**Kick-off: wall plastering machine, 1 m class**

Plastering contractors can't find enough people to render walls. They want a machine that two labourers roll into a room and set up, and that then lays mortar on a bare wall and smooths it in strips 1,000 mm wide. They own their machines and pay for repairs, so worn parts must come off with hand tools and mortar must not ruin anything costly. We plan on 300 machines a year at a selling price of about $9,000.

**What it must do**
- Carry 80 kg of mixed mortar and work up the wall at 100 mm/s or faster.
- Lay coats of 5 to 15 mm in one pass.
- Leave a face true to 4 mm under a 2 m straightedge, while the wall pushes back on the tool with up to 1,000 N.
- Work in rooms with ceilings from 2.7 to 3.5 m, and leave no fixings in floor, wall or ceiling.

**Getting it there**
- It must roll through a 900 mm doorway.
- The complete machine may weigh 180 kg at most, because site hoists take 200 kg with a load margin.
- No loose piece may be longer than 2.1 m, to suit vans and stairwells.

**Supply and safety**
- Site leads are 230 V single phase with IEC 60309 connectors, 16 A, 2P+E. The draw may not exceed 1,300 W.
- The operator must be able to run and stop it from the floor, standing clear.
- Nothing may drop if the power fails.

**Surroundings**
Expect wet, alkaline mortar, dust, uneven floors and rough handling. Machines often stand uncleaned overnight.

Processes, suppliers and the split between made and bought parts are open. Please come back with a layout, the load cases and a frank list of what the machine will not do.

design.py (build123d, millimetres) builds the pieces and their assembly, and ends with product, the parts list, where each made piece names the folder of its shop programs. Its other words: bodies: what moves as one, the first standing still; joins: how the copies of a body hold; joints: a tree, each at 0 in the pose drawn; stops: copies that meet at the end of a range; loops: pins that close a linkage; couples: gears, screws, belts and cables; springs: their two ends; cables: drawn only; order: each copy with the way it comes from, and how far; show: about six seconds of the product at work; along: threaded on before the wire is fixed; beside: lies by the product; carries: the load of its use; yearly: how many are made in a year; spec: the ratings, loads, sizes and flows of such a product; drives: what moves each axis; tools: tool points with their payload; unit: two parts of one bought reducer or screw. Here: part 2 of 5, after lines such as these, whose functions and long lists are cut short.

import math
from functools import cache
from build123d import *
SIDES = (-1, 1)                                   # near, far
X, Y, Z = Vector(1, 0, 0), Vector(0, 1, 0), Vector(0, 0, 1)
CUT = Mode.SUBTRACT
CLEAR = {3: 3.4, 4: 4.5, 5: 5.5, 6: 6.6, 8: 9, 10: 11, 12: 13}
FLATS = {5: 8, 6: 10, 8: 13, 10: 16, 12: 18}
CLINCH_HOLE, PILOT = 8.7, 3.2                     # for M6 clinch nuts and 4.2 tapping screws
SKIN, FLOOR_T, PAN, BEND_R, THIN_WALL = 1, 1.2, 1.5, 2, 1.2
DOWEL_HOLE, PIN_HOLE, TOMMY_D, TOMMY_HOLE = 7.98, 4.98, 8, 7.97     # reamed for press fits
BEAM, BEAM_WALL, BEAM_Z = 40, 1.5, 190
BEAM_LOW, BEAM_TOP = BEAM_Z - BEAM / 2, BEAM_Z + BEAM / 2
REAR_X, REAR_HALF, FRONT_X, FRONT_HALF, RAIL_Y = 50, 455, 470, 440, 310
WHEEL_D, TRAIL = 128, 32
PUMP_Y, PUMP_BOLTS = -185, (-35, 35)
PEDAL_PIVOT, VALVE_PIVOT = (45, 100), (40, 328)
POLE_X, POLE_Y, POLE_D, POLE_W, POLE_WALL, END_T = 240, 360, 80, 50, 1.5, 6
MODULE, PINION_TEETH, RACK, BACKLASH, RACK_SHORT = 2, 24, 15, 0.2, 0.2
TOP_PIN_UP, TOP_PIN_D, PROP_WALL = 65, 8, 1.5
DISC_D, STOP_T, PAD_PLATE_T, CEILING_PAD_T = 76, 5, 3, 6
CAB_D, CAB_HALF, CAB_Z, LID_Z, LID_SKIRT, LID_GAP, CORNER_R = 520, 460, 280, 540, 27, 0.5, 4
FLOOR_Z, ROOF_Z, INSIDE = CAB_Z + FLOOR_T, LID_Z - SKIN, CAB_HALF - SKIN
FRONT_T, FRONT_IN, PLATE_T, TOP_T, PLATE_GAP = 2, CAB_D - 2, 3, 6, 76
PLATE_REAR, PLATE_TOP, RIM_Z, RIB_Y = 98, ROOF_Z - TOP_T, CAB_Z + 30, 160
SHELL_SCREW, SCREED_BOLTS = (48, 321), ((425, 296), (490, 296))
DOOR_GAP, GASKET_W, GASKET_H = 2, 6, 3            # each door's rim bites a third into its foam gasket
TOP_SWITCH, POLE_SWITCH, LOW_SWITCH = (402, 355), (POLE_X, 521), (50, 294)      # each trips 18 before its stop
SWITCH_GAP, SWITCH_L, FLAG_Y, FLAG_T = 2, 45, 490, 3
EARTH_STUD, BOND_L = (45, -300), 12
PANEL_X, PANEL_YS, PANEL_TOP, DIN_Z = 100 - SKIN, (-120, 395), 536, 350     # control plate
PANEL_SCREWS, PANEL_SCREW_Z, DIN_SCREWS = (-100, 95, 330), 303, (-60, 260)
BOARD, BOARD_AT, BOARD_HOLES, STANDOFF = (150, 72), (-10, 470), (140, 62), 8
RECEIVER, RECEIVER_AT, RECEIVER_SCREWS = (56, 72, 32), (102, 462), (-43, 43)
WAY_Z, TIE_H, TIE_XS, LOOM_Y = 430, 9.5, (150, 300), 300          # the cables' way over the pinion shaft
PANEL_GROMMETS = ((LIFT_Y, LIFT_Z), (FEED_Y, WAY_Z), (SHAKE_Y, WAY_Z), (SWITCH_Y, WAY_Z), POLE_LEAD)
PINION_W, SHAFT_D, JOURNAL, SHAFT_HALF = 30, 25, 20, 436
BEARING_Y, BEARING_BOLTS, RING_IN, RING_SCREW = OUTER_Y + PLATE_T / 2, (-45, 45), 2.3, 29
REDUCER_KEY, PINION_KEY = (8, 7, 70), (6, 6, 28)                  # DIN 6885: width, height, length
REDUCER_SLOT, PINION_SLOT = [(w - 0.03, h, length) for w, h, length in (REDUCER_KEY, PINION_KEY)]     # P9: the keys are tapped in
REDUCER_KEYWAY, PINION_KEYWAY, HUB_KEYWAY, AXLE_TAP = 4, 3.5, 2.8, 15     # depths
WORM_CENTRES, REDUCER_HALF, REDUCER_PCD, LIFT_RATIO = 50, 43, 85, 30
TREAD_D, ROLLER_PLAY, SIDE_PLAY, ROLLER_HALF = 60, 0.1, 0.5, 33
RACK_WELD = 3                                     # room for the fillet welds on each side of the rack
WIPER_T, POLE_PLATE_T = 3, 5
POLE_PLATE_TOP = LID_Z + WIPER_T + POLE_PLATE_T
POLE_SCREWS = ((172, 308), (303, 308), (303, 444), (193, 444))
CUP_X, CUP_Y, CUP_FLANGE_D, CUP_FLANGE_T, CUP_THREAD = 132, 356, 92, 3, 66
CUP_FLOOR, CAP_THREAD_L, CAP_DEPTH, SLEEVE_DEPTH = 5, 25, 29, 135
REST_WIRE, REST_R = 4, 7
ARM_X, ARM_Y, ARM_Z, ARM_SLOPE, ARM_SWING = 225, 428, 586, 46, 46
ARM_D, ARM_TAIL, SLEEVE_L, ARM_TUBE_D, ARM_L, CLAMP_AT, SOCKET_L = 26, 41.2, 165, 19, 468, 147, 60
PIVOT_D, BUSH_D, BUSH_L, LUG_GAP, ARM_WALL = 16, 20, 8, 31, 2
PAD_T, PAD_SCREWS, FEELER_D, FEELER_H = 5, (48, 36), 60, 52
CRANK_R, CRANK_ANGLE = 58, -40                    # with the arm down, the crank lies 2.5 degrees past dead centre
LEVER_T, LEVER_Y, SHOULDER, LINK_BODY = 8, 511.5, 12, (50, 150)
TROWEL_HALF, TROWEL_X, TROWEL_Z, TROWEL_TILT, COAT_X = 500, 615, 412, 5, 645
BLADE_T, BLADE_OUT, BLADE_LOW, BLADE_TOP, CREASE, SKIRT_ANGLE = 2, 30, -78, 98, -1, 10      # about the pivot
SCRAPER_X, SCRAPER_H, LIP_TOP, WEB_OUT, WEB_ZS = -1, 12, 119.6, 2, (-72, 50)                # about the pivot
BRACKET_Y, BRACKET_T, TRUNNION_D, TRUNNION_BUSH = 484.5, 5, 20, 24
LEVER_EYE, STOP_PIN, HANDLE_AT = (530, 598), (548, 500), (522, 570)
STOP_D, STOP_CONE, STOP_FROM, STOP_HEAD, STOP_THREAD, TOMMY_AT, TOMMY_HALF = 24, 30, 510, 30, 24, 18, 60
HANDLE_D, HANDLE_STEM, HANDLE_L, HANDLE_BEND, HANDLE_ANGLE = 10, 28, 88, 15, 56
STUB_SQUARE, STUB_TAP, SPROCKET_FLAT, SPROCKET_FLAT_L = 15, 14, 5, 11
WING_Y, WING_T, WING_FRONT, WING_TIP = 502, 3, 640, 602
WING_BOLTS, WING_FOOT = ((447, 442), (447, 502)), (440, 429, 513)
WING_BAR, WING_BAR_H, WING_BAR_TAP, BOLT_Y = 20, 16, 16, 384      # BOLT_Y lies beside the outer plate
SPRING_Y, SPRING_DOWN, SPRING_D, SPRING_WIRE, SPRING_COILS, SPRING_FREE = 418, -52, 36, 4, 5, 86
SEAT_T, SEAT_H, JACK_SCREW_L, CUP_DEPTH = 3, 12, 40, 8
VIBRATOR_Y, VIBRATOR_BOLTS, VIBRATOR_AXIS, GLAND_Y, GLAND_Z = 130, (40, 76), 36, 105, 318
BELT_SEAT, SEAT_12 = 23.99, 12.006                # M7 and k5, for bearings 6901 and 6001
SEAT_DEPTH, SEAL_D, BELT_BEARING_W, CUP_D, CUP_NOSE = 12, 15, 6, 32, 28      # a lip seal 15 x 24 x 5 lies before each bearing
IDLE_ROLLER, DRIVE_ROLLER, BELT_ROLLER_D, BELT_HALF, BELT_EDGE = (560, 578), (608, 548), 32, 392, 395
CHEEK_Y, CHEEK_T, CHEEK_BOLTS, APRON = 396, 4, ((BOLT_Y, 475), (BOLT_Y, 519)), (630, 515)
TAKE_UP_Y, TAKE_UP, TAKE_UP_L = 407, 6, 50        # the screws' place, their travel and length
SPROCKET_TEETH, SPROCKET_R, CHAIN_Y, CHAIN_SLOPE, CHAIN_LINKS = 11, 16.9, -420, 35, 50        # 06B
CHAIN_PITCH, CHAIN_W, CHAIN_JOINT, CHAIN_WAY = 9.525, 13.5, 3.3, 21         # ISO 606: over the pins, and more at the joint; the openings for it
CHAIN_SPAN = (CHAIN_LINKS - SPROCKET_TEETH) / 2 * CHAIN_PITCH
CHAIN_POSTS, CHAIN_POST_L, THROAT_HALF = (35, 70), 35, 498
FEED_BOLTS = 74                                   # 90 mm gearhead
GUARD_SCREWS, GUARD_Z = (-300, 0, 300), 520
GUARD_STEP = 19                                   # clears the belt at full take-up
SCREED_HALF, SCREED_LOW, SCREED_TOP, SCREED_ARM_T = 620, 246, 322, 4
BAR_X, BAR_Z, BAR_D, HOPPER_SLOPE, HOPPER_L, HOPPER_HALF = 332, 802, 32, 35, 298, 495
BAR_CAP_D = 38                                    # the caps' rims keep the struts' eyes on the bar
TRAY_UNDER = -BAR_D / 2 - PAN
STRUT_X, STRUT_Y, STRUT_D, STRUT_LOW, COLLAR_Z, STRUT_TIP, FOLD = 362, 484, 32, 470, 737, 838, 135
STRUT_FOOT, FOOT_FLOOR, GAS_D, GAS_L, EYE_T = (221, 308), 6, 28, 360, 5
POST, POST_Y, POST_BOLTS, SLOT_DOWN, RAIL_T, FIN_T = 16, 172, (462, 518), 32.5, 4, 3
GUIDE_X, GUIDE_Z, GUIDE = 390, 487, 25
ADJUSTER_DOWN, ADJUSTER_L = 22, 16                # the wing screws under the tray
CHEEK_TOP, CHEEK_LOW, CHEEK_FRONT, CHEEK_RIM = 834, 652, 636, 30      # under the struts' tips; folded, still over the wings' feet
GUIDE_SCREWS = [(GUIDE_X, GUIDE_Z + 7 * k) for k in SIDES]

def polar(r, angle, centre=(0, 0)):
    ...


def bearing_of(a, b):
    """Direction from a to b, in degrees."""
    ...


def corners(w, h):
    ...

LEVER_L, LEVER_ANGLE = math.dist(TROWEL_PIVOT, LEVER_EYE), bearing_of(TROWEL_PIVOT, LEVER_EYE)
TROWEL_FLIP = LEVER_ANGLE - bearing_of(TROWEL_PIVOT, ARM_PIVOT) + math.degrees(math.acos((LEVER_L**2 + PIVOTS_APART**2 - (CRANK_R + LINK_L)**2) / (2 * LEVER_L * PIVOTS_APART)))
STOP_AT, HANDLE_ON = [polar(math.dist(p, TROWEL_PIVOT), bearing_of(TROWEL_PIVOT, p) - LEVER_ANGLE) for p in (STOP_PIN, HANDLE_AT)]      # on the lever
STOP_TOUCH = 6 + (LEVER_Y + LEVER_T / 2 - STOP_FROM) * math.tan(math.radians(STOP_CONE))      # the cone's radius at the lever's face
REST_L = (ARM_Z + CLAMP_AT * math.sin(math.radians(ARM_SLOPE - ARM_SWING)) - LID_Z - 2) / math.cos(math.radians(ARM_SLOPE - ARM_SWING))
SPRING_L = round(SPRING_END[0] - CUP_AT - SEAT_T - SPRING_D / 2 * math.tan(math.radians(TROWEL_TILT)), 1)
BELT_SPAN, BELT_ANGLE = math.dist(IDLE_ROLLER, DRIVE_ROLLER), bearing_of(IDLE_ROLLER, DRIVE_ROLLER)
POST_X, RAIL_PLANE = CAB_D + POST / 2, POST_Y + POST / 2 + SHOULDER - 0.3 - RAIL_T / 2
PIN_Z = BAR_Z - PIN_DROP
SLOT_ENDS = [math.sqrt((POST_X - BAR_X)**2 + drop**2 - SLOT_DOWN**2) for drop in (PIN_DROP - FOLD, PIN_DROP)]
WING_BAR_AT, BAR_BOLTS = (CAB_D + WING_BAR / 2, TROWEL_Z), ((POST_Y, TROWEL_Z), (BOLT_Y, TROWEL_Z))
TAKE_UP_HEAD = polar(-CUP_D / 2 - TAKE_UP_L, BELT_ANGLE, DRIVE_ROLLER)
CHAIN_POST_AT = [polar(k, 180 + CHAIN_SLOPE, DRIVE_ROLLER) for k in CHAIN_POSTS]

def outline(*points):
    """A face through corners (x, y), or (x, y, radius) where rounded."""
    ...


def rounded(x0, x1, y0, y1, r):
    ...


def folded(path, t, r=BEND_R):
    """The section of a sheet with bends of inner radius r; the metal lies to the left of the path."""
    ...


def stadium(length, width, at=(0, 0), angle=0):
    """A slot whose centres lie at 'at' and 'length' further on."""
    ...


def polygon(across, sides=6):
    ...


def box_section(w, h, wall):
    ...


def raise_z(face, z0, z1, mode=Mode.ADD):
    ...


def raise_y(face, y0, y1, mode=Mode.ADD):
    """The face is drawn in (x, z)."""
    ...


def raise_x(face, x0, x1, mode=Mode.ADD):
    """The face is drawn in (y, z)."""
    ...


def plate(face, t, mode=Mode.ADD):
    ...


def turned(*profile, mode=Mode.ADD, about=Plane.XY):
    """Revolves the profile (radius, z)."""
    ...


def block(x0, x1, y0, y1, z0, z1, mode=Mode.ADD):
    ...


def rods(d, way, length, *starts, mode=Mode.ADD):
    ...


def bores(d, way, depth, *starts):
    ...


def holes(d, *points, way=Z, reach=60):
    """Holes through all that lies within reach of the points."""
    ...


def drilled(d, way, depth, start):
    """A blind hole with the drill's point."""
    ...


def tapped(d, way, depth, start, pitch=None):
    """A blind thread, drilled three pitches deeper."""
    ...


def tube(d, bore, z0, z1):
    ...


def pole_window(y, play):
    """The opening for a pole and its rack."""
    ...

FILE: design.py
@cache
def make_control_plate():
    """With its roof and end wall it shuts the electrics off from the drive."""
    (near, far), back, rear, low, inset = PANEL_YS, PANEL_X + SKIN, SKIN + 2.5, FLOOR_Z + 4, BEND_R + SKIN
    with BuildPart() as part:
        raise_y(folded([(back, low), (back, PANEL_TOP), (rear, PANEL_TOP)], SKIN), near, far - inset)
        raise_z(folded([(back, far - 20), (back, far), (rear, far)], SKIN), low, PANEL_TOP - inset)
        block(rear, back - inset, near, far, PANEL_TOP - SKIN, PANEL_TOP)
        block(rear, back - inset, far - SKIN, far, low, PANEL_TOP - SKIN - 0.1)
        holes(CLEAR[4], *[(PANEL_X, y, PANEL_SCREW_Z) for y in PANEL_SCREWS], way=X)
        holes(PILOT, *[(PANEL_X, y, DIN_Z) for y in DIN_SCREWS], *[(PANEL_X, RECEIVER_AT[0], RECEIVER_AT[1] + k) for k in RECEIVER_SCREWS], way=X)
        holes(4.2, *[(PANEL_X, BOARD_AT[0] + y, BOARD_AT[1] + z) for y, z in corners(*BOARD_HOLES)], way=X)
        holes(22, *[(PANEL_X, y, z) for y, z in PANEL_GROMMETS], way=X, reach=5)
    return part.part


@cache
def make_relay_board():
    with BuildPart() as part:
        with BuildSketch():
            Rectangle(*BOARD)
        extrude(amount=1.6)
        holes(3.2, *corners(*BOARD_HOLES))
    return part.part


# ======== lift drive ========

def flanged_roller(*groove):
    r, side = TREAD_D / 2, POLE_W / 2 + SIDE_PLAY
    half = [*groove, (r, side), (r + 6, side + 1), (r + 6, ROLLER_HALF - 1), (r + 5, ROLLER_HALF),
            (14.5, ROLLER_HALF), (13.955, ROLLER_HALF - 0.5), (13.955, ROLLER_HALF - 8), (12, ROLLER_HALF - 8), (12, ROLLER_HALF - 9), (8, ROLLER_HALF - 9)]
    with BuildPart() as part:
        turned(*half, *[(r, -z) for r, z in half[::-1]])
    return part.part


@cache
def make_guide_roller():  # grooved for the rack
    return flanged_roller((13, RACK / 2 + RACK_WELD), (TREAD_D / 2, RACK / 2 + RACK_WELD))


@cache
def make_front_roller():
    return flanged_roller()


@cache
def make_roller_axle():
    end = PLATE_GAP / 2
    half = [(7.5, ROLLER_HALF - 8), (SEAT_12 / 2, ROLLER_HALF - 8), (SEAT_12 / 2, end - 0.5), (5.5, end), (0, end)]
    with BuildPart() as part:
        turned(*half, *[(r, -z) for r, z in half[::-1]])
        for s in SIDES:
            tapped(6, Z * -s, AXLE_TAP, (0, 0, s * end))
    return part.part


def key_outline(size, middle=0):
    width, _, length = size
    return stadium(length - width, width, (0, middle + (width - length) / 2), 90)


@cache
def make_pinion_shaft():
    step, r = POLE_Y - PINION_W / 2, JOURNAL / 2
    half = [(SHAFT_D / 2, step - 0.5), (SHAFT_D / 2 - 0.5, step), (r, step), (r, SHAFT_HALF - 1), (r - 1, SHAFT_HALF), (0, SHAFT_HALF)]
    with BuildPart() as part:
        turned(*half, *[(r, -z) for r, z in half[::-1]])
        raise_x(key_outline(REDUCER_SLOT), SHAFT_D / 2 - REDUCER_KEYWAY, SHAFT_D, CUT)
        for s in SIDES:
            raise_x(key_outline(PINION_SLOT, s * POLE_Y), r - PINION_KEYWAY, SHAFT_D, CUT)
    return part.part


def gear_outline(teeth, module):
    """Involute teeth of 20 degrees, the first one on +x."""
    pitch_r = module * teeth / 2
    base, tip, root = pitch_r * math.cos(math.radians(20)), pitch_r + module, pitch_r - 1.25 * module
    involute = lambda r: math.degrees(math.sqrt((r / base)**2 - 1) - math.acos(base / r))
    half = lambda r: 90 / teeth - math.degrees(BACKLASH / 2 / pitch_r) + involute(pitch_r) - involute(r)
    radii = [base + (tip - base) * (k / 4)**1.5 for k in range(5)]
    with BuildSketch() as face:
        with BuildLine():
            for k in range(teeth):
                mid, following = k * 360 / teeth, (k + 1) * 360 / teeth
                for s in SIDES:
                    Line(polar(root, mid + s * half(base)), polar(base, mid + s * half(base)))
                    Spline(*[polar(r, mid + s * half(r)) for r in radii])
                ThreePointArc(polar(tip, mid - half(tip)), polar(tip, mid), polar(tip, mid + half(tip)))
                ThreePointArc(polar(root, mid + half(base)), polar(root, (mid + following) / 2), polar(root, following - half(base)))
        make_face()
    return face.sketch


@cache
def make_pinion():
    with BuildPart() as part:
        plate(gear_outline(PINION_TEETH, MODULE), PINION_W)
        holes(JOURNAL + 0.02, (0, 0))
        plate(rounded(0, JOURNAL / 2 + HUB_KEYWAY, -PINION_KEY[0] / 2, PINION_KEY[0] / 2, 0.5), PINION_W, CUT)
    return part.part


@cache
def make_pinion_spacer():
    with BuildPart() as part:
        tube(25, 21, 0, BEARING_Y + RING_IN - POLE_Y - PINION_W / 2)
    return part.part


# ======== on the lid ========

def pole_plate(t, play, hole):
    with BuildPart() as part:
        plate(outline((160, 296, 6), (315, 296, 6), (315, 457, 6), (182, 457, 6), (182, 400), (160, 380)), t)
        holes(CUP_FLANGE_D + 1, (CUP_X, CUP_Y))
        plate(pole_window(POLE_Y, play), t, CUT)
        holes(hole, *POLE_SCREWS)
    return part.part


@cache
def make_pole_plate():
    return pole_plate(POLE_PLATE_T, 3 * SIDE_PLAY, CLEAR[6])


@cache
def make_pole_wiper():
    return pole_plate(WIPER_T, SIDE_PLAY, 12.4)


@cache
def make_cup_flange():
    with BuildPart() as part:
        tube(CUP_FLANGE_D, CLEAR[12], 0, CUP_FLANGE_T)
    return part.part


@cache
def make_grease_cup():
    r = CUP_THREAD / 2
    with BuildPart() as part:
        turned((2.5, -13), (5.3, -13), (6, -12.3), (6, -2), (5.2, -2), (5.2, 0), (r - 1.5, 0), (r - 1.5, 4), (r, 4),      # stem M12 x 1
               (r, 23), (r - 1, 24), (r - 4, 24), (r - 4, CUP_FLOOR), (2.5, CUP_FLOOR))
    return part.part


@cache
def make_grease_cap():
    r = CUP_THREAD / 2
    with BuildPart() as part:
        turned((r, 0), (r + 3.5, 0), (r + 4, 0.5), (r + 4, 30), (r + 2, 32), (0, 32), (0, CAP_DEPTH),
               (r + 0.5, CAP_DEPTH), (r + 0.5, CAP_THREAD_L), (r, CAP_THREAD_L))
    return part.part


@cache
def make_arm_lug():
    with BuildPart() as part:
        plate(outline((-20, POLE_PLATE_TOP - ARM_Z), (20, POLE_PLATE_TOP - ARM_Z), (17, 17, 16), (-17, 17, 16)), BUSH_L)
        holes(BUSH_D, (0, 0))
    return part.part


def bush(shaft, outside):
    r, bore, flange = outside / 2 + 0.03, shaft / 2 + 0.06, outside / 2 + 3
    with BuildPart() as part:
        turned((bore, -2), (flange, -2), (flange, 0), (r, 0), (r, BUSH_L - 0.5), (r - 0.5, BUSH_L), (bore, BUSH_L))
    return part.part


@cache
def make_bush():
    return bush(PIVOT_D, BUSH_D)


@cache
def make_trowel_bush():
    return bush(TRUNNION_D, TRUNNION_BUSH)


# ======== feeler arms ========

@cache
def make_arm_sleeve():
    r = ARM_D / 2
    with BuildPart() as part:
        turned((0, -ARM_TAIL), (r - 1, -ARM_TAIL), (r, 1 - ARM_TAIL), (r, SLEEVE_L - 2), (r - 2, SLEEVE_L), (0, SLEEVE_L))
        drilled(ARM_TUBE_D + 0.2, -Z, SLEEVE_DEPTH, (0, 0, SLEEVE_L))
        holes(PIVOT_D + 0.02, (0, 0, 0), way=Y)
        holes(PIN_HOLE, (0, 0, 0), way=X)
        bores(CLEAR[6], X, ARM_D, (0, 0, CLAMP_AT))
    return part.part


@cache
def make_arm_tube():
    with BuildPart() as part:
        tube(ARM_TUBE_D, ARM_TUBE_D - 2 * ARM_WALL, 70, ARM_L - 16)
    return part.part


@cache
def make_pad_socket():
    slope = math.tan(math.radians(90 - ARM_SLOPE))
    with BuildPart() as part:
        tube(ARM_D, ARM_TUBE_D + 0.2, -SOCKET_L, ARM_D)
        raise_y(outline((-ARM_D, ARM_D * slope), (ARM_D, -ARM_D * slope), (ARM_D, 2 * ARM_D), (-ARM_D, 2 * ARM_D)), -ARM_D, ARM_D, CUT)
        bores(CLEAR[6], X, ARM_D, (0, 0, 14 - SOCKET_L))
    return part.part


@cache
def make_roller_pad():
    with BuildPart() as part:
        raise_z(rounded(-33, 33, -27, 27, 5), 0, PAD_T)
        holes(5, *corners(*PAD_SCREWS))
    return part.part


@cache
def make_arm_rest():
    """A wire loop whose ends lie on the sleeve; it hangs toward -x."""
    wire, r = REST_WIRE, REST_R
    start, centre = -math.sqrt((ARM_D / 2)**2 - (r - wire / 2)**2), r + wire / 2 - REST_L
    with BuildPart() as part:
        with BuildLine():
            Line((start, -r), (centre, -r))
            ThreePointArc((centre, -r), (centre - r, 0), (centre, r))
            Line((centre, r), (start, r))
        with BuildSketch(Plane((start, -r, 0), z_dir=-X)):
            Circle(wire / 2)
        sweep()
    return part.part


@cache
def make_arm_shaft():
    r, collar, crank = PIVOT_D / 2, LUG_GAP / 2 + BUSH_L + 1, LEVER_Y - LEVER_T / 2 - ARM_Y
    with BuildPart() as part:
        turned((0, -collar), (r - 1, -collar), (r, 1 - collar), (r, collar), (11.5, collar), (12, collar + 0.5), (12, crank), (r, crank),
               (r, crank + LEVER_T - 1.5), (r - 1, crank + LEVER_T - 0.5), (0, crank + LEVER_T - 0.5))
        holes(PIN_HOLE, (0, 0, 0), way=X)
    return part.part


@cache
def make_crank():
    with BuildPart() as part:
        plate(outline((-15, -16, 14), (CRANK_R + 10, -9, 8), (CRANK_R + 10, 9, 8), (-15, 16, 14)), LEVER_T)
        holes(PIVOT_D + 0.2, (0, 0))
        holes(6, (CRANK_R, 0))
    return part.part


# ======== trowel ========

@cache
def make_far_wing():
    (foot_y, foot_low, foot_top), back, side, r = WING_FOOT, CAB_D, WING_Y + WING_T, WING_T + 1
    heel, low, top = back + WING_T + r, 345, 625
    with BuildPart() as part:
        raise_z(folded([(back, foot_y), (back, side), (WING_FRONT - WING_T, side), (WING_FRONT - WING_T, WING_TIP - WING_T), (WING_FRONT - 32, WING_TIP - WING_T)][::-1], WING_T, r), low, top)
        raise_y(outline((back, foot_top), (heel, foot_top), (heel, top - 18), (heel + 18, top), (back, top)), foot_y, side, CUT)
        raise_y(outline((back, foot_low), (heel, foot_low), (heel, TROWEL_Z - 12), (548, TROWEL_Z - 12), (570, 382), (618, low), (back, low)), foot_y, side, CUT)
        raise_y(outline((back, TROWEL_Z - 12, 3), (heel + 1, TROWEL_Z - 12), (heel + 1, TROWEL_Z + 12), (back, TROWEL_Z + 12, 3)), WING_Y, side)
        holes(8.1, (WING_BAR_AT[0], WING_Y, TROWEL_Z), way=Y, reach=5)     # close, so that the bolt locates the wing
        holes(CLEAR[6], *[(back, y, z) for y, z in WING_BOLTS], way=X, reach=5)
        holes(TRUNNION_BUSH + 0.5, (TROWEL_X, WING_Y, TROWEL_Z), way=Y)
        holes(12.4, (STOP_PIN[0], WING_Y, STOP_PIN[1]), way=Y)
    return part.part


@cache
def make_near_wing():
    with BuildPart() as part:
        add(mirror(make_far_wing(), Plane.XZ, mode=Mode.PRIVATE))
    return part.part


@cache
def make_wing_bar():  # carries the trowel's thrust from the wing to the chassis
    half = WING_BAR / 2
    with BuildPart() as part:
        block(-half, half, -WING_BAR_H / 2, WING_BAR_H / 2, RIB_Y, WING_Y)
        holes(CLEAR[6], *[(0, 0, y) for y, _ in BAR_BOLTS], way=X)
        tapped(8, -Z, WING_BAR_TAP, (0, 0, WING_Y))
    return part.part


@cache
def make_pivot_ring():
    with BuildPart() as part:
        tube(34, TRUNNION_BUSH, 0, BUSH_L - WING_T)
    return part.part


def skirt(z, behind=0):
    """The point at height z on the blade's skirt, or so far behind its face."""
    slope = math.radians(SKIRT_ANGLE)
    return BLADE_OUT - (CREASE - z) * math.tan(slope) - behind / math.cos(slope), z


@cache
def make_trowel_blade():
    """The crease spreads, level with the pivot, so the mortar's push holds the blade at its stop; the upper edge smooths. The upstand carries the belt's scraper."""
    heel = skirt(BLADE_LOW)
    with BuildPart() as part:
        raise_y(folded([(heel[0] - 15, BLADE_LOW), heel, (BLADE_OUT, CREASE), (BLADE_OUT, BLADE_TOP), (SCRAPER_X, BLADE_TOP), (SCRAPER_X, BLADE_TOP + SCRAPER_H)], BLADE_T),
                -TROWEL_HALF, TROWEL_HALF)
        for s in SIDES:
            block(-BLADE_OUT, SCRAPER_X + BEND_R, s * BELT_EDGE, s * TROWEL_HALF, 0, BLADE_TOP + SCRAPER_H, CUT)
    return part.part


@cache
def make_trowel_stiffener():
    (low, top), half = WEB_ZS, BRACKET_Y - BRACKET_T / 2
    with BuildPart() as part:
        raise_y(folded([(BLADE_OUT - BLADE_T, top), (WEB_OUT, top), (WEB_OUT, low), skirt(low, BLADE_T)], PAN), -half, half)
        for s in SIDES:
            holes(CLINCH_HOLE, (WEB_OUT, s * SPRING_Y, SPRING_DOWN), *[(WEB_OUT, s * VIBRATOR_Y + y, z) for y, z in corners(*VIBRATOR_BOLTS)], way=X)
    return part.part


@cache
def make_trowel_bracket():
    back, low, top = BLADE_OUT - BLADE_T, WEB_ZS[0] - 2, WEB_ZS[1] + 6
    with BuildPart() as part:
        plate(outline(skirt(low, BLADE_T), skirt(CREASE, BLADE_T), (back, CREASE + 1), (back, top), (WEB_OUT - 4, top, 4), (-19, 14, 14), (-19, -14, 14), (WEB_OUT - 4, low, 4)), BRACKET_T)
        holes(TRUNNION_D + 0.2, (0, 0))
    return part.part


@cache
def make_trowel_stub():
    r, half, end = TRUNNION_D / 2, BRACKET_T / 2, LEVER_Y + LEVER_T / 2 - 0.2 - BRACKET_Y
    with BuildPart() as part:
        turned((0, 1 - half), (r - 0.5, 1 - half), (r, 1.5 - half), (r, half), (13, half), (13, half + 4), (r, half + 4), (r, end - 0.5), (r - 0.5, end), (0, end))
        with Locations((0, 0, end - (LEVER_T - 0.2) / 2)), PolarLocations(STUB_SQUARE / 2 + r / 2, 4):
            Box(r, TRUNNION_D, LEVER_T - 0.2, mode=CUT)
        tapped(6, -Z, STUB_TAP, (0, 0, end))
    return part.part


@cache
def make_trowel_lever():
    """The springs press one end of its slot on the stop screw's cone."""
    (u, v), width, square = STOP_AT, STOP_D + 1, STUB_SQUARE / 2 + 0.05
    across = bearing_of((0, 0), STOP_AT) + 90 + TROWEL_FLIP / 2
    with BuildPart() as part:
        plate(outline((-17, -16, 14), (u, -12), (LEVER_L + 12, -12, 11), (LEVER_L + 12, 12, 11), (HANDLE_ON[0] + 8, HANDLE_ON[1] + 13, 12), (u - 6, v + 37, 30), (-17, 16, 14)), LEVER_T)
        plate(rounded(-square, square, -square, square, 1), LEVER_T, CUT)
        plate(stadium(math.hypot(u, v) * math.radians(TROWEL_FLIP - 1), width, polar(width / 2 - STOP_TOUCH, across, STOP_AT), across), LEVER_T, CUT)
        holes(HANDLE_D + 0.2, HANDLE_ON)
        holes(6, (LEVER_L, 0))
    return part.part


@cache
def make_trip_handle():
    """Tips the trowel to smoothing by hand, short of the ceiling."""
    up, out = polar(HANDLE_L, HANDLE_ANGLE)
    with BuildPart() as part:
        with BuildLine():
            FilletPolyline((0, 0, 0), (0, 0, HANDLE_STEM), (out, 0, HANDLE_STEM + up), radius=HANDLE_BEND)
        with BuildSketch():
            Circle(HANDLE_D / 2)
        sweep()
    return part.part


@cache
def make_stop_screw():
    """z = 0 is where the cone begins. Screwed in by 5, it lessens the spreading angle by 1.5 degrees."""
    r = STOP_D / 2
    with BuildPart() as part:
        turned((0, -STOP_THREAD), (4.8, -STOP_THREAD), (6, 1.2 - STOP_THREAD), (6, -3), (4.7, -3), (4.7, 0), (6, 0), (r, (r - 6) / math.tan(math.radians(STOP_CONE))),
               (r, STOP_HEAD - 4), (r - 4, STOP_HEAD), (0, STOP_HEAD))
        holes(TOMMY_HOLE, (0, 0, TOMMY_AT), way=X)
    return part.part


@cache
def make_tommy_bar():
    r, half = TOMMY_D / 2, TOMMY_HALF
    with BuildPart() as part:
        turned((0, -half), (r - 1, -half), (r, 1 - half), (r, half - 1), (r - 1, half), (0, half))
    return part.part


@cache
def make_trowel_spring():
    with BuildPart() as part:
        tube(SPRING_D, SPRING_D - 2 * SPRING_WIRE, 0, SPRING_L)
    return part.part


def spring_seat():
    turned((0, 0), (20, 0), (20, SEAT_T), (13, SEAT_T), (13, SEAT_H - 4), (11, SEAT_H), (0, SEAT_H))


@cache
def make_spring_seat():
    with BuildPart() as part:
        spring_seat()
        holes(CLEAR[6], (0, 0))
    return part.part


@cache
def make_spring_cup():  # rides on the screw that tensions the spring once the trowel is hung
    with BuildPart() as part:
        spring_seat()
        bores(8.2, Z, CUP_DEPTH, (0, 0, 0))
    return part.part


@cache
def make_screed():
    with BuildPart() as part:
        raise_y(folded([(COAT_X - 12, SCREED_LOW), (COAT_X, SCREED_LOW), (COAT_X, SCREED_TOP), (COAT_X - 34, SCREED_TOP)], PAN), -SCREED_HALF, SCREED_HALF)
    return part.part


@cache
def make_screed_arm():
    top = STRUT_FOOT[1]
    with BuildPart() as part:
        plate(outline((STRUT_X - 14, top, 3), (STRUT_X - 14, 255, 3), (COAT_X - PAN, 255), (COAT_X - PAN, 295), (CAB_D + 30, 295, 20), (CAB_D, top, 20)), SCREED_ARM_T)
        holes(CLEAR[6], *SCREED_BOLTS)
    return part.part


# ======== feed belt ========

@cache
def make_far_belt_cheek():
    r, side, low, top, front, under = 5, CHEEK_Y + CHEEK_T, 462, 532, APRON[0] + BLADE_T, APRON[1] - 1
    heel = CAB_D + CHEEK_T + r
    with BuildPart() as part:
        raise_z(folded([(heel + 1, side), (CAB_D, side), (CAB_D, 368)], CHEEK_T, r), low, top)
        raise_y(outline((heel, low), (heel + 8, low), (598, under, 10), (front, under, 2), (front, 567, 4), (567, 607, 4), (543, 607, 4), (543, top + 2), (heel, top)), CHEEK_Y, side)
        holes(CUP_NOSE + 0.2, (DRIVE_ROLLER[0], CHEEK_Y, DRIVE_ROLLER[1]), way=Y)
        raise_y(stadium(TAKE_UP, 12.2, polar(-TAKE_UP / 2, BELT_ANGLE, IDLE_ROLLER), BELT_ANGLE), CHEEK_Y, side, CUT)
        holes(CLEAR[6], *[(CAB_D, y, z) for y, z in CHEEK_BOLTS], way=X, reach=6)
    return part.part


@cache
def make_near_belt_cheek():
    with BuildPart() as part:
        add(mirror(make_far_belt_cheek(), Plane.XZ, mode=Mode.PRIVATE))
        holes(5, *[(x, -CHEEK_Y, z) for x, z in CHAIN_POST_AT], way=Y, reach=CHEEK_T)
    return part.part


@cache
def make_chute():
    """Bridges from the belt's cheek to the wing; its apron ends just above the blade."""
    half, front, start = (THROAT_HALF - CHEEK_Y - CHEEK_T) / 2, APRON[0], polar(-12, BELT_ANGLE, polar(23, BELT_ANGLE + 90, IDLE_ROLLER))
    knee = polar((front - start[0]) / math.cos(math.radians(BELT_ANGLE)), BELT_ANGLE, start)
    with BuildPart() as part:
        raise_y(folded([start, knee, APRON], PAN), -half, half)
    return part.part


@cache
def make_chain_guard():
    """x runs along the chain, from the roller's sprocket."""
    half, top = 26.5, CHAIN_POST_L + PAN
    flat = half - BEND_R - PAN
    with BuildPart() as part:
        raise_x(folded([(half, 11), (half, top), (-half, top), (-half, 11)], PAN), -112, 4)
        raise_z(outline((-112, -flat), (-77, flat - 3), (-77, half), (-112, half)), 0, top, CUT)
        raise_z(outline((4, 3 - flat), (19, -5, 4), (19, 5, 4), (4, flat - 3)), CHAIN_POST_L, top)
        holes(CLEAR[5], *[(-k, 0) for k in CHAIN_POSTS])
    return part.part


@cache
def make_belt_roller():
    with BuildPart() as part:
        tube(BELT_ROLLER_D, BELT_ROLLER_D - 2 * THIN_WALL, -BELT_HALF, BELT_HALF)
    return part.part


@cache
def make_roller_stub():
    r, rim, seat, end = BELT_ROLLER_D / 2, BELT_EDGE - BELT_HALF, CHEEK_Y + SEAT_DEPTH - BELT_BEARING_W - BELT_HALF, 14 - CHAIN_Y - BELT_HALF
    plug = r - THIN_WALL - 0.1
    with BuildPart() as part:
        turned((0, -8), (plug - 1, -8), (plug, -7), (plug, 0), (r, 0), (r, rim), (SEAL_D / 2, rim), (SEAL_D / 2, seat - 0.5), (SEAL_D / 2 - 0.3, seat),
               (SEAT_12 / 2, seat), (SEAT_12 / 2, end - 0.5), (5.5, end), (0, end))
        block(SPROCKET_FLAT, r, -r, r, end - SPROCKET_FLAT_L, end, CUT)     # for the sprocket's set screw
    return part.part


@cache
def make_bearing_cup():
    """Welded in the cheek; its mouth, at z = 0, faces the belt."""
    seat, top = BELT_SEAT / 2, SEAT_DEPTH + 2
    with BuildPart() as part:
        turned((seat + 0.5, 0), (CUP_NOSE / 2, 0), (CUP_NOSE / 2, CHEEK_T), (CUP_D / 2, CHEEK_T), (CUP_D / 2, top), (10, top), (10, SEAT_DEPTH), (seat, SEAT_DEPTH), (seat, 0.5))
    return part.part


@cache
def make_roller_end():
    """Holds a bearing and a seal in the idle roller; its mouth is at z = 0."""
    r, seat, rim, top = BELT_ROLLER_D / 2, BELT_SEAT / 2, BELT_EDGE - BELT_HALF, SEAT_DEPTH + 2
    plug = r - THIN_WALL - 0.1
    with BuildPart() as part:
        turned((seat + 0.5, 0), (r, 0), (r, rim), (plug, rim), (plug, top - 1), (plug - 1, top), (10, top), (10, SEAT_DEPTH), (seat, SEAT_DEPTH), (seat, 0.5))
    return part.part

@cache
def make_idle_axle():
    """It lies in the cheeks' slots; a screw through each end bears on the bearing cup, and tensions and steers the belt."""
    end, shoulder, r = TAKE_UP_Y + 8, BELT_EDGE - SEAT_DEPTH, SEAT_12 / 2
    half = [(7, shoulder), (r, shoulder), (r, end - 0.5), (5.5, end), (0, end)]
    with BuildPart() as part:
        turned(*half, *[(r, -z) for r, z in half[::-1]])
        holes(5, *[(0, 0, s * TAKE_UP_Y) for s in SIDES], way=X)
    return part.part


@cache
def make_back_guard():
    half, foot = THROAT_HALF, 368
    with BuildPart() as part:
        raise_y(folded([(CAB_D + GUARD_STEP, 622), (CAB_D + GUARD_STEP, LID_Z), (CAB_D + SKIN, LID_Z), (CAB_D + SKIN, GUARD_Z - 10)][::-1], SKIN), -half, half)
        for s in SIDES:
            block(CAB_D, CAB_D + SKIN + BEND_R, s * foot, s * half, 0, LID_Z + SKIN, CUT)
            block(CAB_D, COAT_X, s * POST_Y - 12, s * POST_Y + 12, 0, LID_Z + 10, CUT)
            raise_x(rounded(s * RAIL_PLANE - 6, s * RAIL_PLANE + 6, 598, BAR_Z, 2), CAB_D, COAT_X, CUT)
        holes(CLEAR[4], *[(CAB_D, y, GUARD_Z) for y in GUARD_SCREWS], way=X)
        holes(16, *[(CAB_D, s * TAKE_UP_Y, polar(-12, BELT_ANGLE, TAKE_UP_HEAD)[1]) for s in SIDES], way=X)     # for a socket on the take-up screws
    return part.part


# ======== hopper ========

@cache
def make_hopper_tray():
    """x runs down the slope from the top bar's axis."""
    under, wall_from = TRAY_UNDER, 66
    with BuildPart() as part:
        raise_x(folded([(-HOPPER_HALF, 28), (-HOPPER_HALF, under), (HOPPER_HALF, under), (HOPPER_HALF, 28)], PAN), -6, HOPPER_L)
        raise_y(outline((-6, 28), (-6, 19), (HOPPER_L, 0), (HOPPER_L, 28)), -HOPPER_HALF, HOPPER_HALF, CUT)
        for s in SIDES:
            ear = STRUT_Y - EYE_T / 2 - 0.5
            raise_z(outline((-6, s * ear), (12, s * ear), (16, s * (STRUT_Y - 14)), (wall_from, s * (STRUT_Y - 14)), (wall_from, s * HOPPER_HALF), (-6, s * HOPPER_HALF)), under, 28, CUT)
    return part.part


@cache
def make_top_bar():
    with BuildPart() as part:
        tube(BAR_D, BAR_D - 2 * THIN_WALL, -HOPPER_HALF, HOPPER_HALF)
    return part.part


@cache
def make_hopper_edge():
    """Stands on the top bar, between the struts' eyes, as high as the tall cheeks."""
    half = STRUT_Y - EYE_T / 2 - 0.5
    with BuildPart() as part:
        block(-BLADE_T / 2, BLADE_T / 2, -half, half, BAR_D / 2, CHEEK_TOP - BAR_Z)
    return part.part


@cache
def make_bar_cap():
    with BuildPart() as part:
        rods(BAR_CAP_D, Z, 2, (0, 0, 0))
    return part.part


@cache
def make_hopper_rail():
    (a, b), under = SLOT_ENDS, TRAY_UNDER
    with BuildPart() as part:
        plate(outline((a - 14, under), (a - 14, -SLOT_DOWN - 10), (b + 10, -SLOT_DOWN - 10, 8), (b + 10, under)), RAIL_T)
        plate(stadium(b - a, 8.2, (a, -SLOT_DOWN)), RAIL_T, CUT)
    return part.part


@cache
def make_tray_rib():
    """Across the tray's underside, with a lobe for each rail and its adjuster."""
    half = [(POST_Y - 16, -22), (POST_Y - 12, -32, 3), (RAIL_PLANE + 8, -32, 3), (RAIL_PLANE + 12, -22), (HOPPER_HALF - 5, -10, 3), (HOPPER_HALF - 5, 0)]
    with BuildPart() as part:
        raise_z(outline(*half, *[(-p[0], *p[1:]) for p in half[::-1]]), 0, RAIL_T)
        holes(6, *[(s * POST_Y, -ADJUSTER_DOWN) for s in SIDES])
    return part.part


@cache
def make_tray_fin():  # inside the tray, from the top bar to over the rail
    with BuildPart() as part:
        plate(outline((10, -BAR_D / 2), (HOPPER_L - 12, -BAR_D / 2), (HOPPER_L - 12, -10, 3), (SLOT_ENDS[0], 8, 20), (10, 8)), FIN_T)
        holes(BAR_D, (0, 0))
    return part.part


@cache
def make_hopper_post():
    with BuildPart() as part:
        block(-POST / 2, POST / 2, -POST / 2, POST / 2, POST_BOLTS[0] - 14 - PIN_Z, 8)
        holes(6, (0, 0, 0), way=Y)
        holes(CLEAR[6], *[(0, 0, z - PIN_Z) for z in POST_BOLTS], way=X)
    return part.part


@cache
def make_strut_tube():
    with BuildPart() as part:
        tube(STRUT_D, GAS_D + 0.4, STRUT_LOW - COLLAR_Z, 0)
    return part.part


@cache
def make_strut_head():
    stem, tip = BAR_Z + 16 - COLLAR_Z, STRUT_TIP - COLLAR_Z
    with BuildPart() as part:
        turned((0, -10), (13.1, -10), (14.1, -9), (14.1, 0), (18, 0), (18, 5), (16, 7), (10, 7), (10, stem - 4), (5, stem), (5, tip - 2), (3, tip), (0, tip))
        tapped(8, Z, 13, (0, 0, -10))                     # the gas spring's M8 stud
    return part.part


@cache
def make_strut_eye():
    reach, top = STRUT_X - BAR_X - 10, CHEEK_TOP - BAR_Z
    with BuildPart() as part:
        plate(outline((reach, -21), (reach, top, 6), (-21, top, 20), (-21, -21, 20)), EYE_T)
        holes(BAR_D + 0.3, (0, 0))
    return part.part


@cache
def make_far_tall_cheek():
    heel, side, top, low, tab = STRUT_X + 10, WING_Y - 0.5, CHEEK_TOP, CHEEK_LOW, 748
    tongue = [(604, low, 4), (604, 605, 10), (572, 605, 10), (572, low, 4)]     # slides inside the wing, which takes the mortar's push
    with BuildPart() as part:
        raise_z(folded([(heel + 10, side), (heel, side), (heel, STRUT_Y - 6)], BLADE_T), tab, top)
        raise_y(outline((heel + 10, top), (CHEEK_FRONT, top, 36), (CHEEK_FRONT, low, 4), *tongue, (482, low, 4), (heel + 10, tab)), side - BLADE_T, side)
    return part.part


@cache
def make_near_tall_cheek():
    with BuildPart() as part:
        add(mirror(make_far_tall_cheek(), Plane.XZ, mode=Mode.PRIVATE))
    return part.part


@cache
def make_cheek_rim():
    """Doubles the tall cheek's free edges."""
    start, front, top, low = STRUT_X + 60, CHEEK_FRONT - 1, CHEEK_TOP - 1, CHEEK_LOW + 4
    with BuildPart() as part:
        plate(outline((start, top), (front, top, 35), (front, low), (front - CHEEK_RIM, low), (front - CHEEK_RIM, top - CHEEK_RIM, 5), (start, top - CHEEK_RIM)), 1)
    return part.part


@cache
def make_switch_flag():
    """On the far strut's tube. Until it comes down, no metal lies before the top switch."""
    root = STRUT_X + math.sqrt((STRUT_D / 2)**2 - (FLAG_Y - STRUT_Y)**2)
    with BuildPart() as part:
        plate(outline((root, STRUT_LOW), (TOP_SWITCH[0] + 16, STRUT_LOW, 3), (TOP_SWITCH[0] + 16, STRUT_LOW + 36, 3), (root, STRUT_LOW + 36)), FLAG_T)
    return part.part


@cache
def make_strut_foot():
    r, high = STRUT_Y - CAB_HALF - SCREED_ARM_T, STRUT_FOOT[1] - STRUT_FOOT[0]
    with BuildPart() as part:
        turned((4.5, 0), (r - 2, 0), (r, 2), (r, high - 1), (r - 1, high), (GAS_D / 2 + 0.6, high), (GAS_D / 2 + 0.1, high - 0.5),
               (GAS_D / 2 + 0.1, FOOT_FLOOR), (4.5, FOOT_FLOOR))
    return part.part


@cache
def make_strut_guide():
    """A seat for the strut's tube, about its axis; the shell lies at -y."""
    wall, screws = CAB_HALF - STRUT_Y, GUIDE_X - STRUT_X
    with BuildPart() as part:
        plate(rounded(-10, screws + 8, wall, wall + GUIDE, 2), GUIDE)
        holes(STRUT_D + 0.6, (0, 0))
        holes(CLEAR[4], *[(screws, 0, z - GUIDE_Z) for _, z in GUIDE_SCREWS], way=Y)
    return part.part


# ======== standard parts ========

@cache
def cap_screw(d, length):
    head, key = {3: (5.5, 2.5), 6: (10, 5), 8: (13, 6)}[d]
    with BuildPart() as part:
        turned((0, -length), (d / 2 - 0.5, -length), (d / 2, 0.5 - length), (d / 2, 0), (head / 2, 0), (head / 2, 0.9 * d), (head / 2 - 0.1 * d, d), (0, d))
        raise_z(polygon(key), 0.45 * d, d, CUT)
    return part.part


@cache
def button_screw(d, length):
    head, key = {5: (9.5, 3), 6: (10.5, 4)}[d]
    with BuildPart() as part:
        turned((0, -length), (d / 2, -length), (d / 2, 0), (head / 2, 0), (head / 2, 0.08 * d), (0.4 * head, 0.35 * d), (0.25 * head, 0.55 * d), (0, 0.55 * d))
        raise_z(polygon(key), 0.2 * d, d, CUT)
    return part.part


@cache
def hex_bolt(d, length):
    with BuildPart() as part:
        raise_z(polygon(FLATS[d]), 0, {5: 3.5, 6: 4, 8: 5.3, 10: 6.4}[d])
        rods(d, -Z, length, (0, 0, 0))
    return part.part


@cache
def tapping_screw(length):
    with BuildPart() as part:
        turned((0, -length), (0.4, -length), (2.1, 3.4 - length), (2.1, 0), (4, 0), (4, 2), (2.6, 3.5), (0, 3.5))
    return part.part


@cache
def nut(d, lock=False):
    high = {6: 5.2, 8: 6.8, 10: 8.4, 12: 10.8}[d]
    with BuildPart() as part:
        raise_z(polygon(FLATS[d]), 0, high)
        if lock:
            rods(0.9 * FLATS[d], Z, high + 0.3 * d, (0, 0, 0))
        holes(d, (0, 0))
    return part.part


@cache
def ring(d, bore, high, low=0):
    with BuildPart() as part:
        tube(d, bore, low, high)
    return part.part


@cache
def thin_nut():
    with BuildPart() as part:
        raise_z(polygon(17), 0, 4)
        holes(12, (0, 0))
    return part.part


@cache
def plain_nut(d, high):
    with BuildPart() as part:
        raise_z(polygon(FLATS[d]), 0, high)
        holes(d, (0, 0))
    return part.part


@cache
def flange_bolt():
    """DIN 6921 M6 x 16."""
    with BuildPart() as part:
        turned((0, -16), (3, -16), (3, 0), (7, 0), (7, 1.1), (5, 2), (0, 2))
        raise_z(polygon(FLATS[6]), 1, 6)
    return part.part


@cache
def wing_screw():
    """DIN 316 M6; the tip is at z = 0."""
    with BuildPart() as part:
        turned((0, 0), (2.5, 0), (3, 0.5), (3, ADJUSTER_L), (6, ADJUSTER_L), (5, ADJUSTER_L + 8), (0, ADJUSTER_L + 8))
        raise_y(outline((-5, ADJUSTER_L + 1), (5, ADJUSTER_L + 1), (17, ADJUSTER_L + 9, 3), (14, ADJUSTER_L + 17, 3), (0, ADJUSTER_L + 7),
                        (-14, ADJUSTER_L + 17, 3), (-17, ADJUSTER_L + 9, 3)), -1.2, 1.2)
    return part.part


@cache
def weld_nut(d):
    across, high = {6: (11, 5), 8: (14, 6.5), 10: (17, 8), 12: (19, 10)}[d]
    with BuildPart() as part:
        raise_z(polygon(across), 0, high)
        holes(d, (0, 0))
    return part.part


@cache
def clinch_nut():
    with BuildPart() as part:
        turned((3, -0.9), (CLINCH_HOLE / 2, -0.9), (CLINCH_HOLE / 2, 0), (5.5, 0), (5.5, 4), (3, 4))
    return part.part


@cache
def pin(d, length, low=0):
    with BuildPart() as part:
        turned((0, low), (d / 2 - 0.5, low), (d / 2, low + 0.5), (d / 2, low + length - 0.5), (d / 2 - 0.5, low + length), (0, low + length))
    return part.part


@cache
def shoulder_screw():
    """DIN 923 M6: shoulder 8, thread 9 long, head 13 x 3.1."""
    top = SHOULDER + 3.1
    with BuildPart() as part:
        turned((0, -9), (3, -9), (3, 0), (4, 0), (4, SHOULDER), (6.5, SHOULDER), (6.5, top - 0.5), (6, top), (0, top))
        block(-7, 7, -0.8, 0.8, top - 1.6, top, CUT)
    return part.part


@cache
def weld_stud():
    with BuildPart() as part:
        turned((0, 0), (3.75, 0), (3.75, 0.8), (3, 0.8), (3, BOND_L), (0, BOND_L))
    return part.part


@cache
def hex_post():
    with BuildPart() as part:
        raise_z(polygon(8), 0, CHAIN_POST_L)
        rods(5, -Z, 6, (0, 0, 0))
        bores(5, -Z, 10, (0, 0, CHAIN_POST_L))
    return part.part


@cache
def cable_tie(d):
    """On its adhesive mount; the cable runs along x."""
    with BuildPart() as part:
        block(-7.5, 7.5, -7.5, 7.5, 0, 2)
        block(-2, 2, -2.5, 2.5, 0, TIE_H)
        rods(d + 2, X, 4, (-2, 0, TIE_H))
        holes(d, (0, 0, TIE_H), way=X)
    return part.part


@cache
def key(size):
    with BuildPart() as part:
        raise_x(key_outline(size), 0, size[1])
    return part.part


@cache
def o_ring():
    with BuildPart() as part:
        Torus(13.75, 1.25)
    return part.part


@cache
def rest_pad():
    with BuildPart() as part:
        turned((0, 0), (10, 0), (8.4, -2), (0, -2))
    return part.part


@cache
def tube_plug():
    with BuildPart() as part:
        raise_z(rounded(-BEAM / 2, BEAM / 2, -BEAM / 2, BEAM / 2, 3), 0, 3)
        raise_z(box_section(BEAM - 2 * BEAM_WALL, BEAM - 2 * BEAM_WALL, 1.5), -12, 0)
    return part.part


@cache
def grommet(hole=22, t=SKIN):
    r = hole / 2
    with BuildPart() as part:
        turned((r - 2, -2), (r, -2), (r + 1, 0), (r, 0), (r, t), (r + 2.5, t), (r + 2.5, t + 2), (r - 2, t + 2))
    return part.part


@cache
def cable_gland():
    with BuildPart() as part:
        raise_z(polygon(15), 0, 3.5)
        turned((0, -8), (6, -8), (6, 5.5), (8.3, 5.5), (8.3, 16), (6, 22), (0, 22))
        holes(6.5, (0, 0))
    return part.part


# ======== bought units ========

@cache
def castor_stem():
    with BuildPart() as part:
        turned((0, -22), (16, -22), (16, -18.1), (10, -18.1), (10, -9.9), (32, -9.9), (32, -3), (20, 0), (6, 0), (6, 56), (0, 56))
    return part.part


@cache
def castor_fork():
    """The wheel trails toward +x."""
    axle = WHEEL_D / 2 - BEAM_LOW
    with BuildPart() as part:
        tube(68, 20.1, -18, -10)
        for s in SIDES:
            raise_y(outline((-24, -18), (24, -18), (TRAIL + 8, -45, 20), (TRAIL + 12, axle - 14, 9), (TRAIL - 12, axle - 14, 9), (-24, -40, 20)), *sorted((s * 21, s * 24)))
            rods(16, Y * s, 5, (TRAIL, s * 24, axle))
        rods(12, Y, 48, (TRAIL, -24, axle))
    return part.part


@cache
def castor_wheel():
    r = WHEEL_D / 2
    half = [(6.05, 20.8), (13, 20.8), (16, 9), (r - 20, 9), (r - 17, 16), (r, 16, 9)]
    with BuildPart() as part:
        turned(*half, *[(p[0], -p[1], *p[2:]) for p in half[::-1]])
    return part.part


@cache
def buffer():
    with BuildPart() as part:
        turned((0, 0), (15, 0), (15, CAB_Z - BEAM_TOP, 3), (0, CAB_Z - BEAM_TOP))
        bores(8, Z, 14, (0, 0, 0))
    return part.part


@cache
def eye_bolt():
    with BuildPart() as part:
        turned((0, -38), (4, -38), (4, 0), (9, 0), (6, 8), (0, 8))
        with Locations(Plane((0, 0, 24), z_dir=X)):
            Torus(16, 3)
    return part.part


@cache
def stay_knob():
    with BuildPart() as part:
        turned((0, 0), (2, 0), (2.5, 0.5), (2.5, 14), (5, 14), (5, 20), (11, 22), (11, 28, 3), (0, 28))
    return part.part


@cache
def clamp_screw():
    with BuildPart() as part:
        turned((0, 0), (2.5, 0), (3, 0.5), (3, 12), (5, 12), (5, 15), (2.5, 17), (2.5, 38), (4, 40), (4, 48, 2), (0, 48))
    return part.part


@cache
def pump_body():
    """Hangs from z = 0; the pedal is at -x."""
    x, z = PEDAL_PIVOT[0] - REAR_X, PEDAL_PIVOT[1] - BEAM_LOW
    with BuildPart() as part:
        block(-20, 20, -55, 80, -10, 0)
        raise_x(rounded(-52, 36, -62, -4, 18), -32, 130)
        raise_x(outline((55, -8), (80, -8), (80, -48)), -20, -16)
        rods(30, -X, 10, (-32, 14, -32))
        for s in SIDES:
            block(x - 10, x + 10, s * 6.1, s * 12, z - 8, -58)
        rods(8, Y, 24, (x, -12, z))
        bores(8, -Z, 16, *[(0, k, 0) for k in PUMP_BOLTS])
        bores(8, X, 12, (-32, -40, -22))
    return part.part


@cache
def pump_knob():
    with BuildPart() as part:
        turned((0, -10), (4, -10), (4, 0), (6, 0), (6, 8), (12, 10), (12, 22, 4), (0, 22))
    return part.part


@cache
def pump_pedal():
    with BuildPart() as part:
        raise_y(outline((7, -7, 6), (7, 7, 6), (-42, 3), (-62, 14), (-80, 14), (-80, 4), (-44, -9)), -6, 6)
        raise_z(rounded(-92, -62, -40, 40, 6), 6, 16)
        holes(8.1, (0, 0, 0), way=Y)
    return part.part


@cache
def valve_body():
    x, z = VALVE_PIVOT[0] - REAR_X, VALVE_PIVOT[1] - BEAM_TOP
    with BuildPart() as part:
        block(-20, 20, -46, 46, 0, 8)
        raise_z(rounded(-22, 22, -22, 22, 4), 8, z - 16)
        for s in SIDES:
            block(x - 10, x + 10, s * 8.1, s * 14, z - 16, z + 10)
        rods(8, Y, 28, (x, -14, z))
        holes(CLEAR[8], *[(0, k) for k in PUMP_BOLTS])
    return part.part


@cache
def valve_lever():
    with BuildPart() as part:
        raise_y(outline((-9, -8, 7), (100, -5), (100, 3), (-9, 8, 7)), -8, 8)
        raise_z(outline((70, -8), (110, -24, 10), (172, -20, 14), (172, 20, 14), (110, 24, 10), (70, 8)), -3, 3)
        holes(8.1, (0, 0, 0), way=Y)
    return part.part


@cache
def hose_fitting():
    with BuildPart() as part:
        turned((2, -8), (5, -8), (5, 0), (6.5, 0), (6.5, 22), (2, 22))
        raise_z(polygon(14), 8, 16)
        holes(4, (0, 0))
    return part.part


@cache
def ceiling_pad():
    with BuildPart() as part:
        turned((0, 0), (DISC_D / 2, 0), (DISC_D / 2, CEILING_PAD_T, 2), (0, CEILING_PAD_T))
    return part.part


@cache
def lock_pin():
    """Its handle seats at z = 0; the balls are left out."""
    r = TOP_PIN_D / 2
    with BuildPart() as part:
        turned((0, -47), (r - 1, -47), (r, -46), (r, 0), (6, 0), (6, 9), (11, 12), (11, 17, 2), (3, 17), (3, 20), (0, 20))
    return part.part


@cache
def levelling_foot():
    with BuildPart() as part:
        turned((0, 0), (18, 0), (18, 3), (8, 7), (5, 7), (5, 58), (0, 58))
        raise_z(polygon(14), 6, 12)
    return part.part


@cache
def shaft_seal():
    with BuildPart() as part:
        turned((9.5, 0), (12, 0), (12, 5), (SEAL_D / 2 + 0.5, 5), (SEAL_D / 2 - 0.2, 1.5), (SEAL_D / 2 + 0.5, 0), (8.5, 0), (9, 4), (9.5, 4))
    return part.part


@cache
def scraper_lip():
    """Clips on the blade's upstand, and lies on the belt in both of the trowel's positions."""
    mid, seat = SCRAPER_X - BLADE_T / 2, BLADE_TOP + SCRAPER_H
    half = [(0.9, seat), (0.9, seat - 8), (3, seat - 8), (3, seat + 2), (2, seat + 3), (1.5, LIP_TOP)]
    with BuildPart() as part:
        raise_y(outline(*[(mid + x, z) for x, z in half], *[(mid - x, z) for x, z in half[::-1]]), -BELT_EDGE, BELT_EDGE)
    return part.part


@cache
def door_gasket(w, h):
    with BuildPart() as part:
        with BuildSketch():
            Rectangle(w + SKIN, h + SKIN)
            Rectangle(w + SKIN - 2 * GASKET_W, h + SKIN - 2 * GASKET_W, mode=CUT)
        extrude(amount=GASKET_H)
    return part.part


@cache
def receiver():
    w, h, deep = RECEIVER
    with BuildPart() as part:
        raise_z(rounded(-w / 2, w / 2, -h / 2, h / 2, 4), 0, deep)
        raise_z(rounded(-10, 10, RECEIVER_SCREWS[0] - 6, RECEIVER_SCREWS[1] + 6, 4), 0, 3)
        holes(CLEAR[4], *[(0, k) for k in RECEIVER_SCREWS])
    return part.part


@cache
def aerial():
    with BuildPart() as part:
        turned((0, -10), (6, -10), (6, 0), (9, 0), (9, 6), (5, 10), (4, 45, 3), (0, 45))
    return part.part


@cache
def remote_case():
    with BuildPart() as part:
        raise_z(rounded(-26, 26, -72, 72, 12), 0, 34)
        rods(16, Z, 3, *[(0, y, 34) for y in (-48, -22, 4)])
    return part.part


@cache
def remote_stop():
    with BuildPart() as part:
        turned((0, 0), (9, 0), (9, 8), (15, 8), (15, 15, 3), (0, 17))
    return part.part


@cache
def reducer_case():
    """Size 50: output along y, worm along x above it."""
    with BuildPart() as part:
        raise_y(rounded(-60, 60, -60, 84, 10), -35, 35)
        rods(100, Y, 2 * REDUCER_HALF, (0, -REDUCER_HALF, 0))
        turned((0, 55), (34, 55), (44, 72), (60, 72), (60, 80), (0, 80), about=Plane((0, 0, WORM_CENTRES), z_dir=X))
        bores(86, Y, 28, (0, -14, 0))
        holes(40.1, (0, 0, 0), way=Y)
        bores(27, X, 70, (-35, 0, WORM_CENTRES))
        bores(19.1, X, 132, (-52, 0, WORM_CENTRES))
        bores(8, -Y, 14, *[(x, REDUCER_HALF, z) for x, z in [polar(REDUCER_PCD / 2, angle) for angle in range(45, 360, 90)]])
    return part.part


@cache
def reducer_wheel():
    with BuildPart() as part:
        tube(40, SHAFT_D + 0.02, -46, 46)
        tube(2 * (WORM_CENTRES - 13), 39, -13.9, 13.9)
        block(0, SHAFT_D / 2 + 3.3, -4, 4, -46, 46, CUT)
    return part.part


@cache
def motor_case():
    """Frame 80, flange B14, with its brake under the fan cowl; the axis is z, the terminal box at +y."""
    with BuildPart() as part:
        turned((0, 0), (60, 0), (60, 12), (68, 22), (68, 165), (78, 165), (78, 255), (66, 268), (0, 268))
        with Locations((0, 0, 95)), PolarLocations(72, 20):
            Box(12, 3, 136)
        block(-42, 42, 60, 118, 45, 140)
        bores(19.1, Z, 256, (0, 0, 0))
        bores(73, Z, 100, (0, 0, 45))
        bores(104, Z, 26, (0, 0, 20), (0, 0, 140))
        bores(92, Z, 8.2, (0, 0, 189.9))
        bores(140, Z, 30, (0, 0, 225))
        with Locations((0, 0, 262)), PolarLocations(42, 12):
            Box(34, 7, 20, mode=CUT)
    return part.part


@cache
def motor_rotor():
    with BuildPart() as part:
        rods(19, Z, 385, (0, 0, -131))
        for d, low, high in ((25, -108, -52), (72, 50, 140), (90, 190, 198), (126, 229, 232)):     # worm, rotor, brake disc, fan
            rods(d, Z, high - low, (0, 0, low))
        with Locations((0, 0, 241)), PolarLocations(42, 6):
            Box(40, 3, 20)
    return part.part


@cache
def flange_bearing():
    """UCFL204: two bolts at 90."""
    with BuildPart() as part:
        raise_z(outline((-70, 0, 11), (0, -34, 30), (70, 0, 11), (0, 34, 30)), 0, 11)
        rods(60, Z, 25.5, (0, 0, 0))
        rods(6, Y, 36, (0, 0, 17))
        rods(6, -Y, 36, (0, 0, 17))
        holes(29.7, (0, 0))
        bores(36.1, Z, 8.2, (0, 0, 10.9))
        holes(12, *[(k, 0) for k in BEARING_BOLTS])
    return part.part


@cache
def flange_bearing_ring():
    with BuildPart() as part:
        tube(29.6, JOURNAL, RING_IN, RING_IN + 31)
        tube(36, 29, 11, 19)
        bores(6, -X, 16, (0, 0, RING_SCREW))
    return part.part


@cache
def feed_motor():
    with BuildPart() as part:
        raise_z(rounded(-45, 45, -45, 45, 6), -70, 0)
        rods(88, -Z, 185, (0, 0, 0))
        rods(36, Z, 3, (0, 0, 0))
        block(-22, 22, -66, -40, -150, -95)
        bores(12.1, -Z, 168, (0, 0, 3))
        bores(45, -Z, 60.2, (0, 0, -89.9))
        bores(6, -Z, 14, *corners(FEED_BOLTS, FEED_BOLTS))
    return part.part


@cache
def feed_rotor():
    with BuildPart() as part:
        rods(12, Z, 200, (0, 0, -164))
        rods(44, -Z, 60, (0, 0, -90))
        block(5, 8, -6, 6, 25, 36, CUT)
    return part.part


@cache
def sprocket():
    with BuildPart() as part:
        rods(2 * SPROCKET_R + 3.6, Z, 5, (0, 0, -2.5))
        with PolarLocations(SPROCKET_R + 0.3, SPROCKET_TEETH):
            Hole(3.5, 5)
        rods(2 * SPROCKET_R - 8.4, Z, 18.5, (0, 0, -4.5))
        holes(12.02, (0, 0))
        bores(5, X, 14, (0, 0, 9))
    return part.part


@cache
def chain():
    """From the motor's sprocket at the origin to the roller's on +x; the joint's pins stand out toward +z."""
    with BuildPart() as part:
        with BuildSketch(Plane.XY.offset(-5.6), Plane.XY.offset(2.9)):
            add(stadium(CHAIN_SPAN, 2 * SPROCKET_R + 8.2))
            add(stadium(CHAIN_SPAN, 2 * SPROCKET_R - 8.2), mode=CUT)
        extrude(amount=2.7)
        straight = [x for x in (k * CHAIN_PITCH for k in range(CHAIN_LINKS)) if 14 < x < CHAIN_SPAN - 14]
        rods(6.35, Z, 8, *[(x, s * SPROCKET_R, -4) for x in straight for s in SIDES])
        rods(3.3, Z, CHAIN_W, *[(x, s * SPROCKET_R, -CHAIN_W / 2) for x in straight for s in SIDES])
        rods(3.3, Z, CHAIN_W / 2 + CHAIN_JOINT, *[(x, SPROCKET_R, 0) for x in straight[:2]])
    return part.part


@cache
def feed_belt():
    with BuildPart() as part:
        plate(stadium(BELT_SPAN, BELT_ROLLER_D + 4), 2 * BELT_EDGE)
        plate(stadium(BELT_SPAN, BELT_ROLLER_D), 2 * BELT_EDGE, CUT)
    return part.part
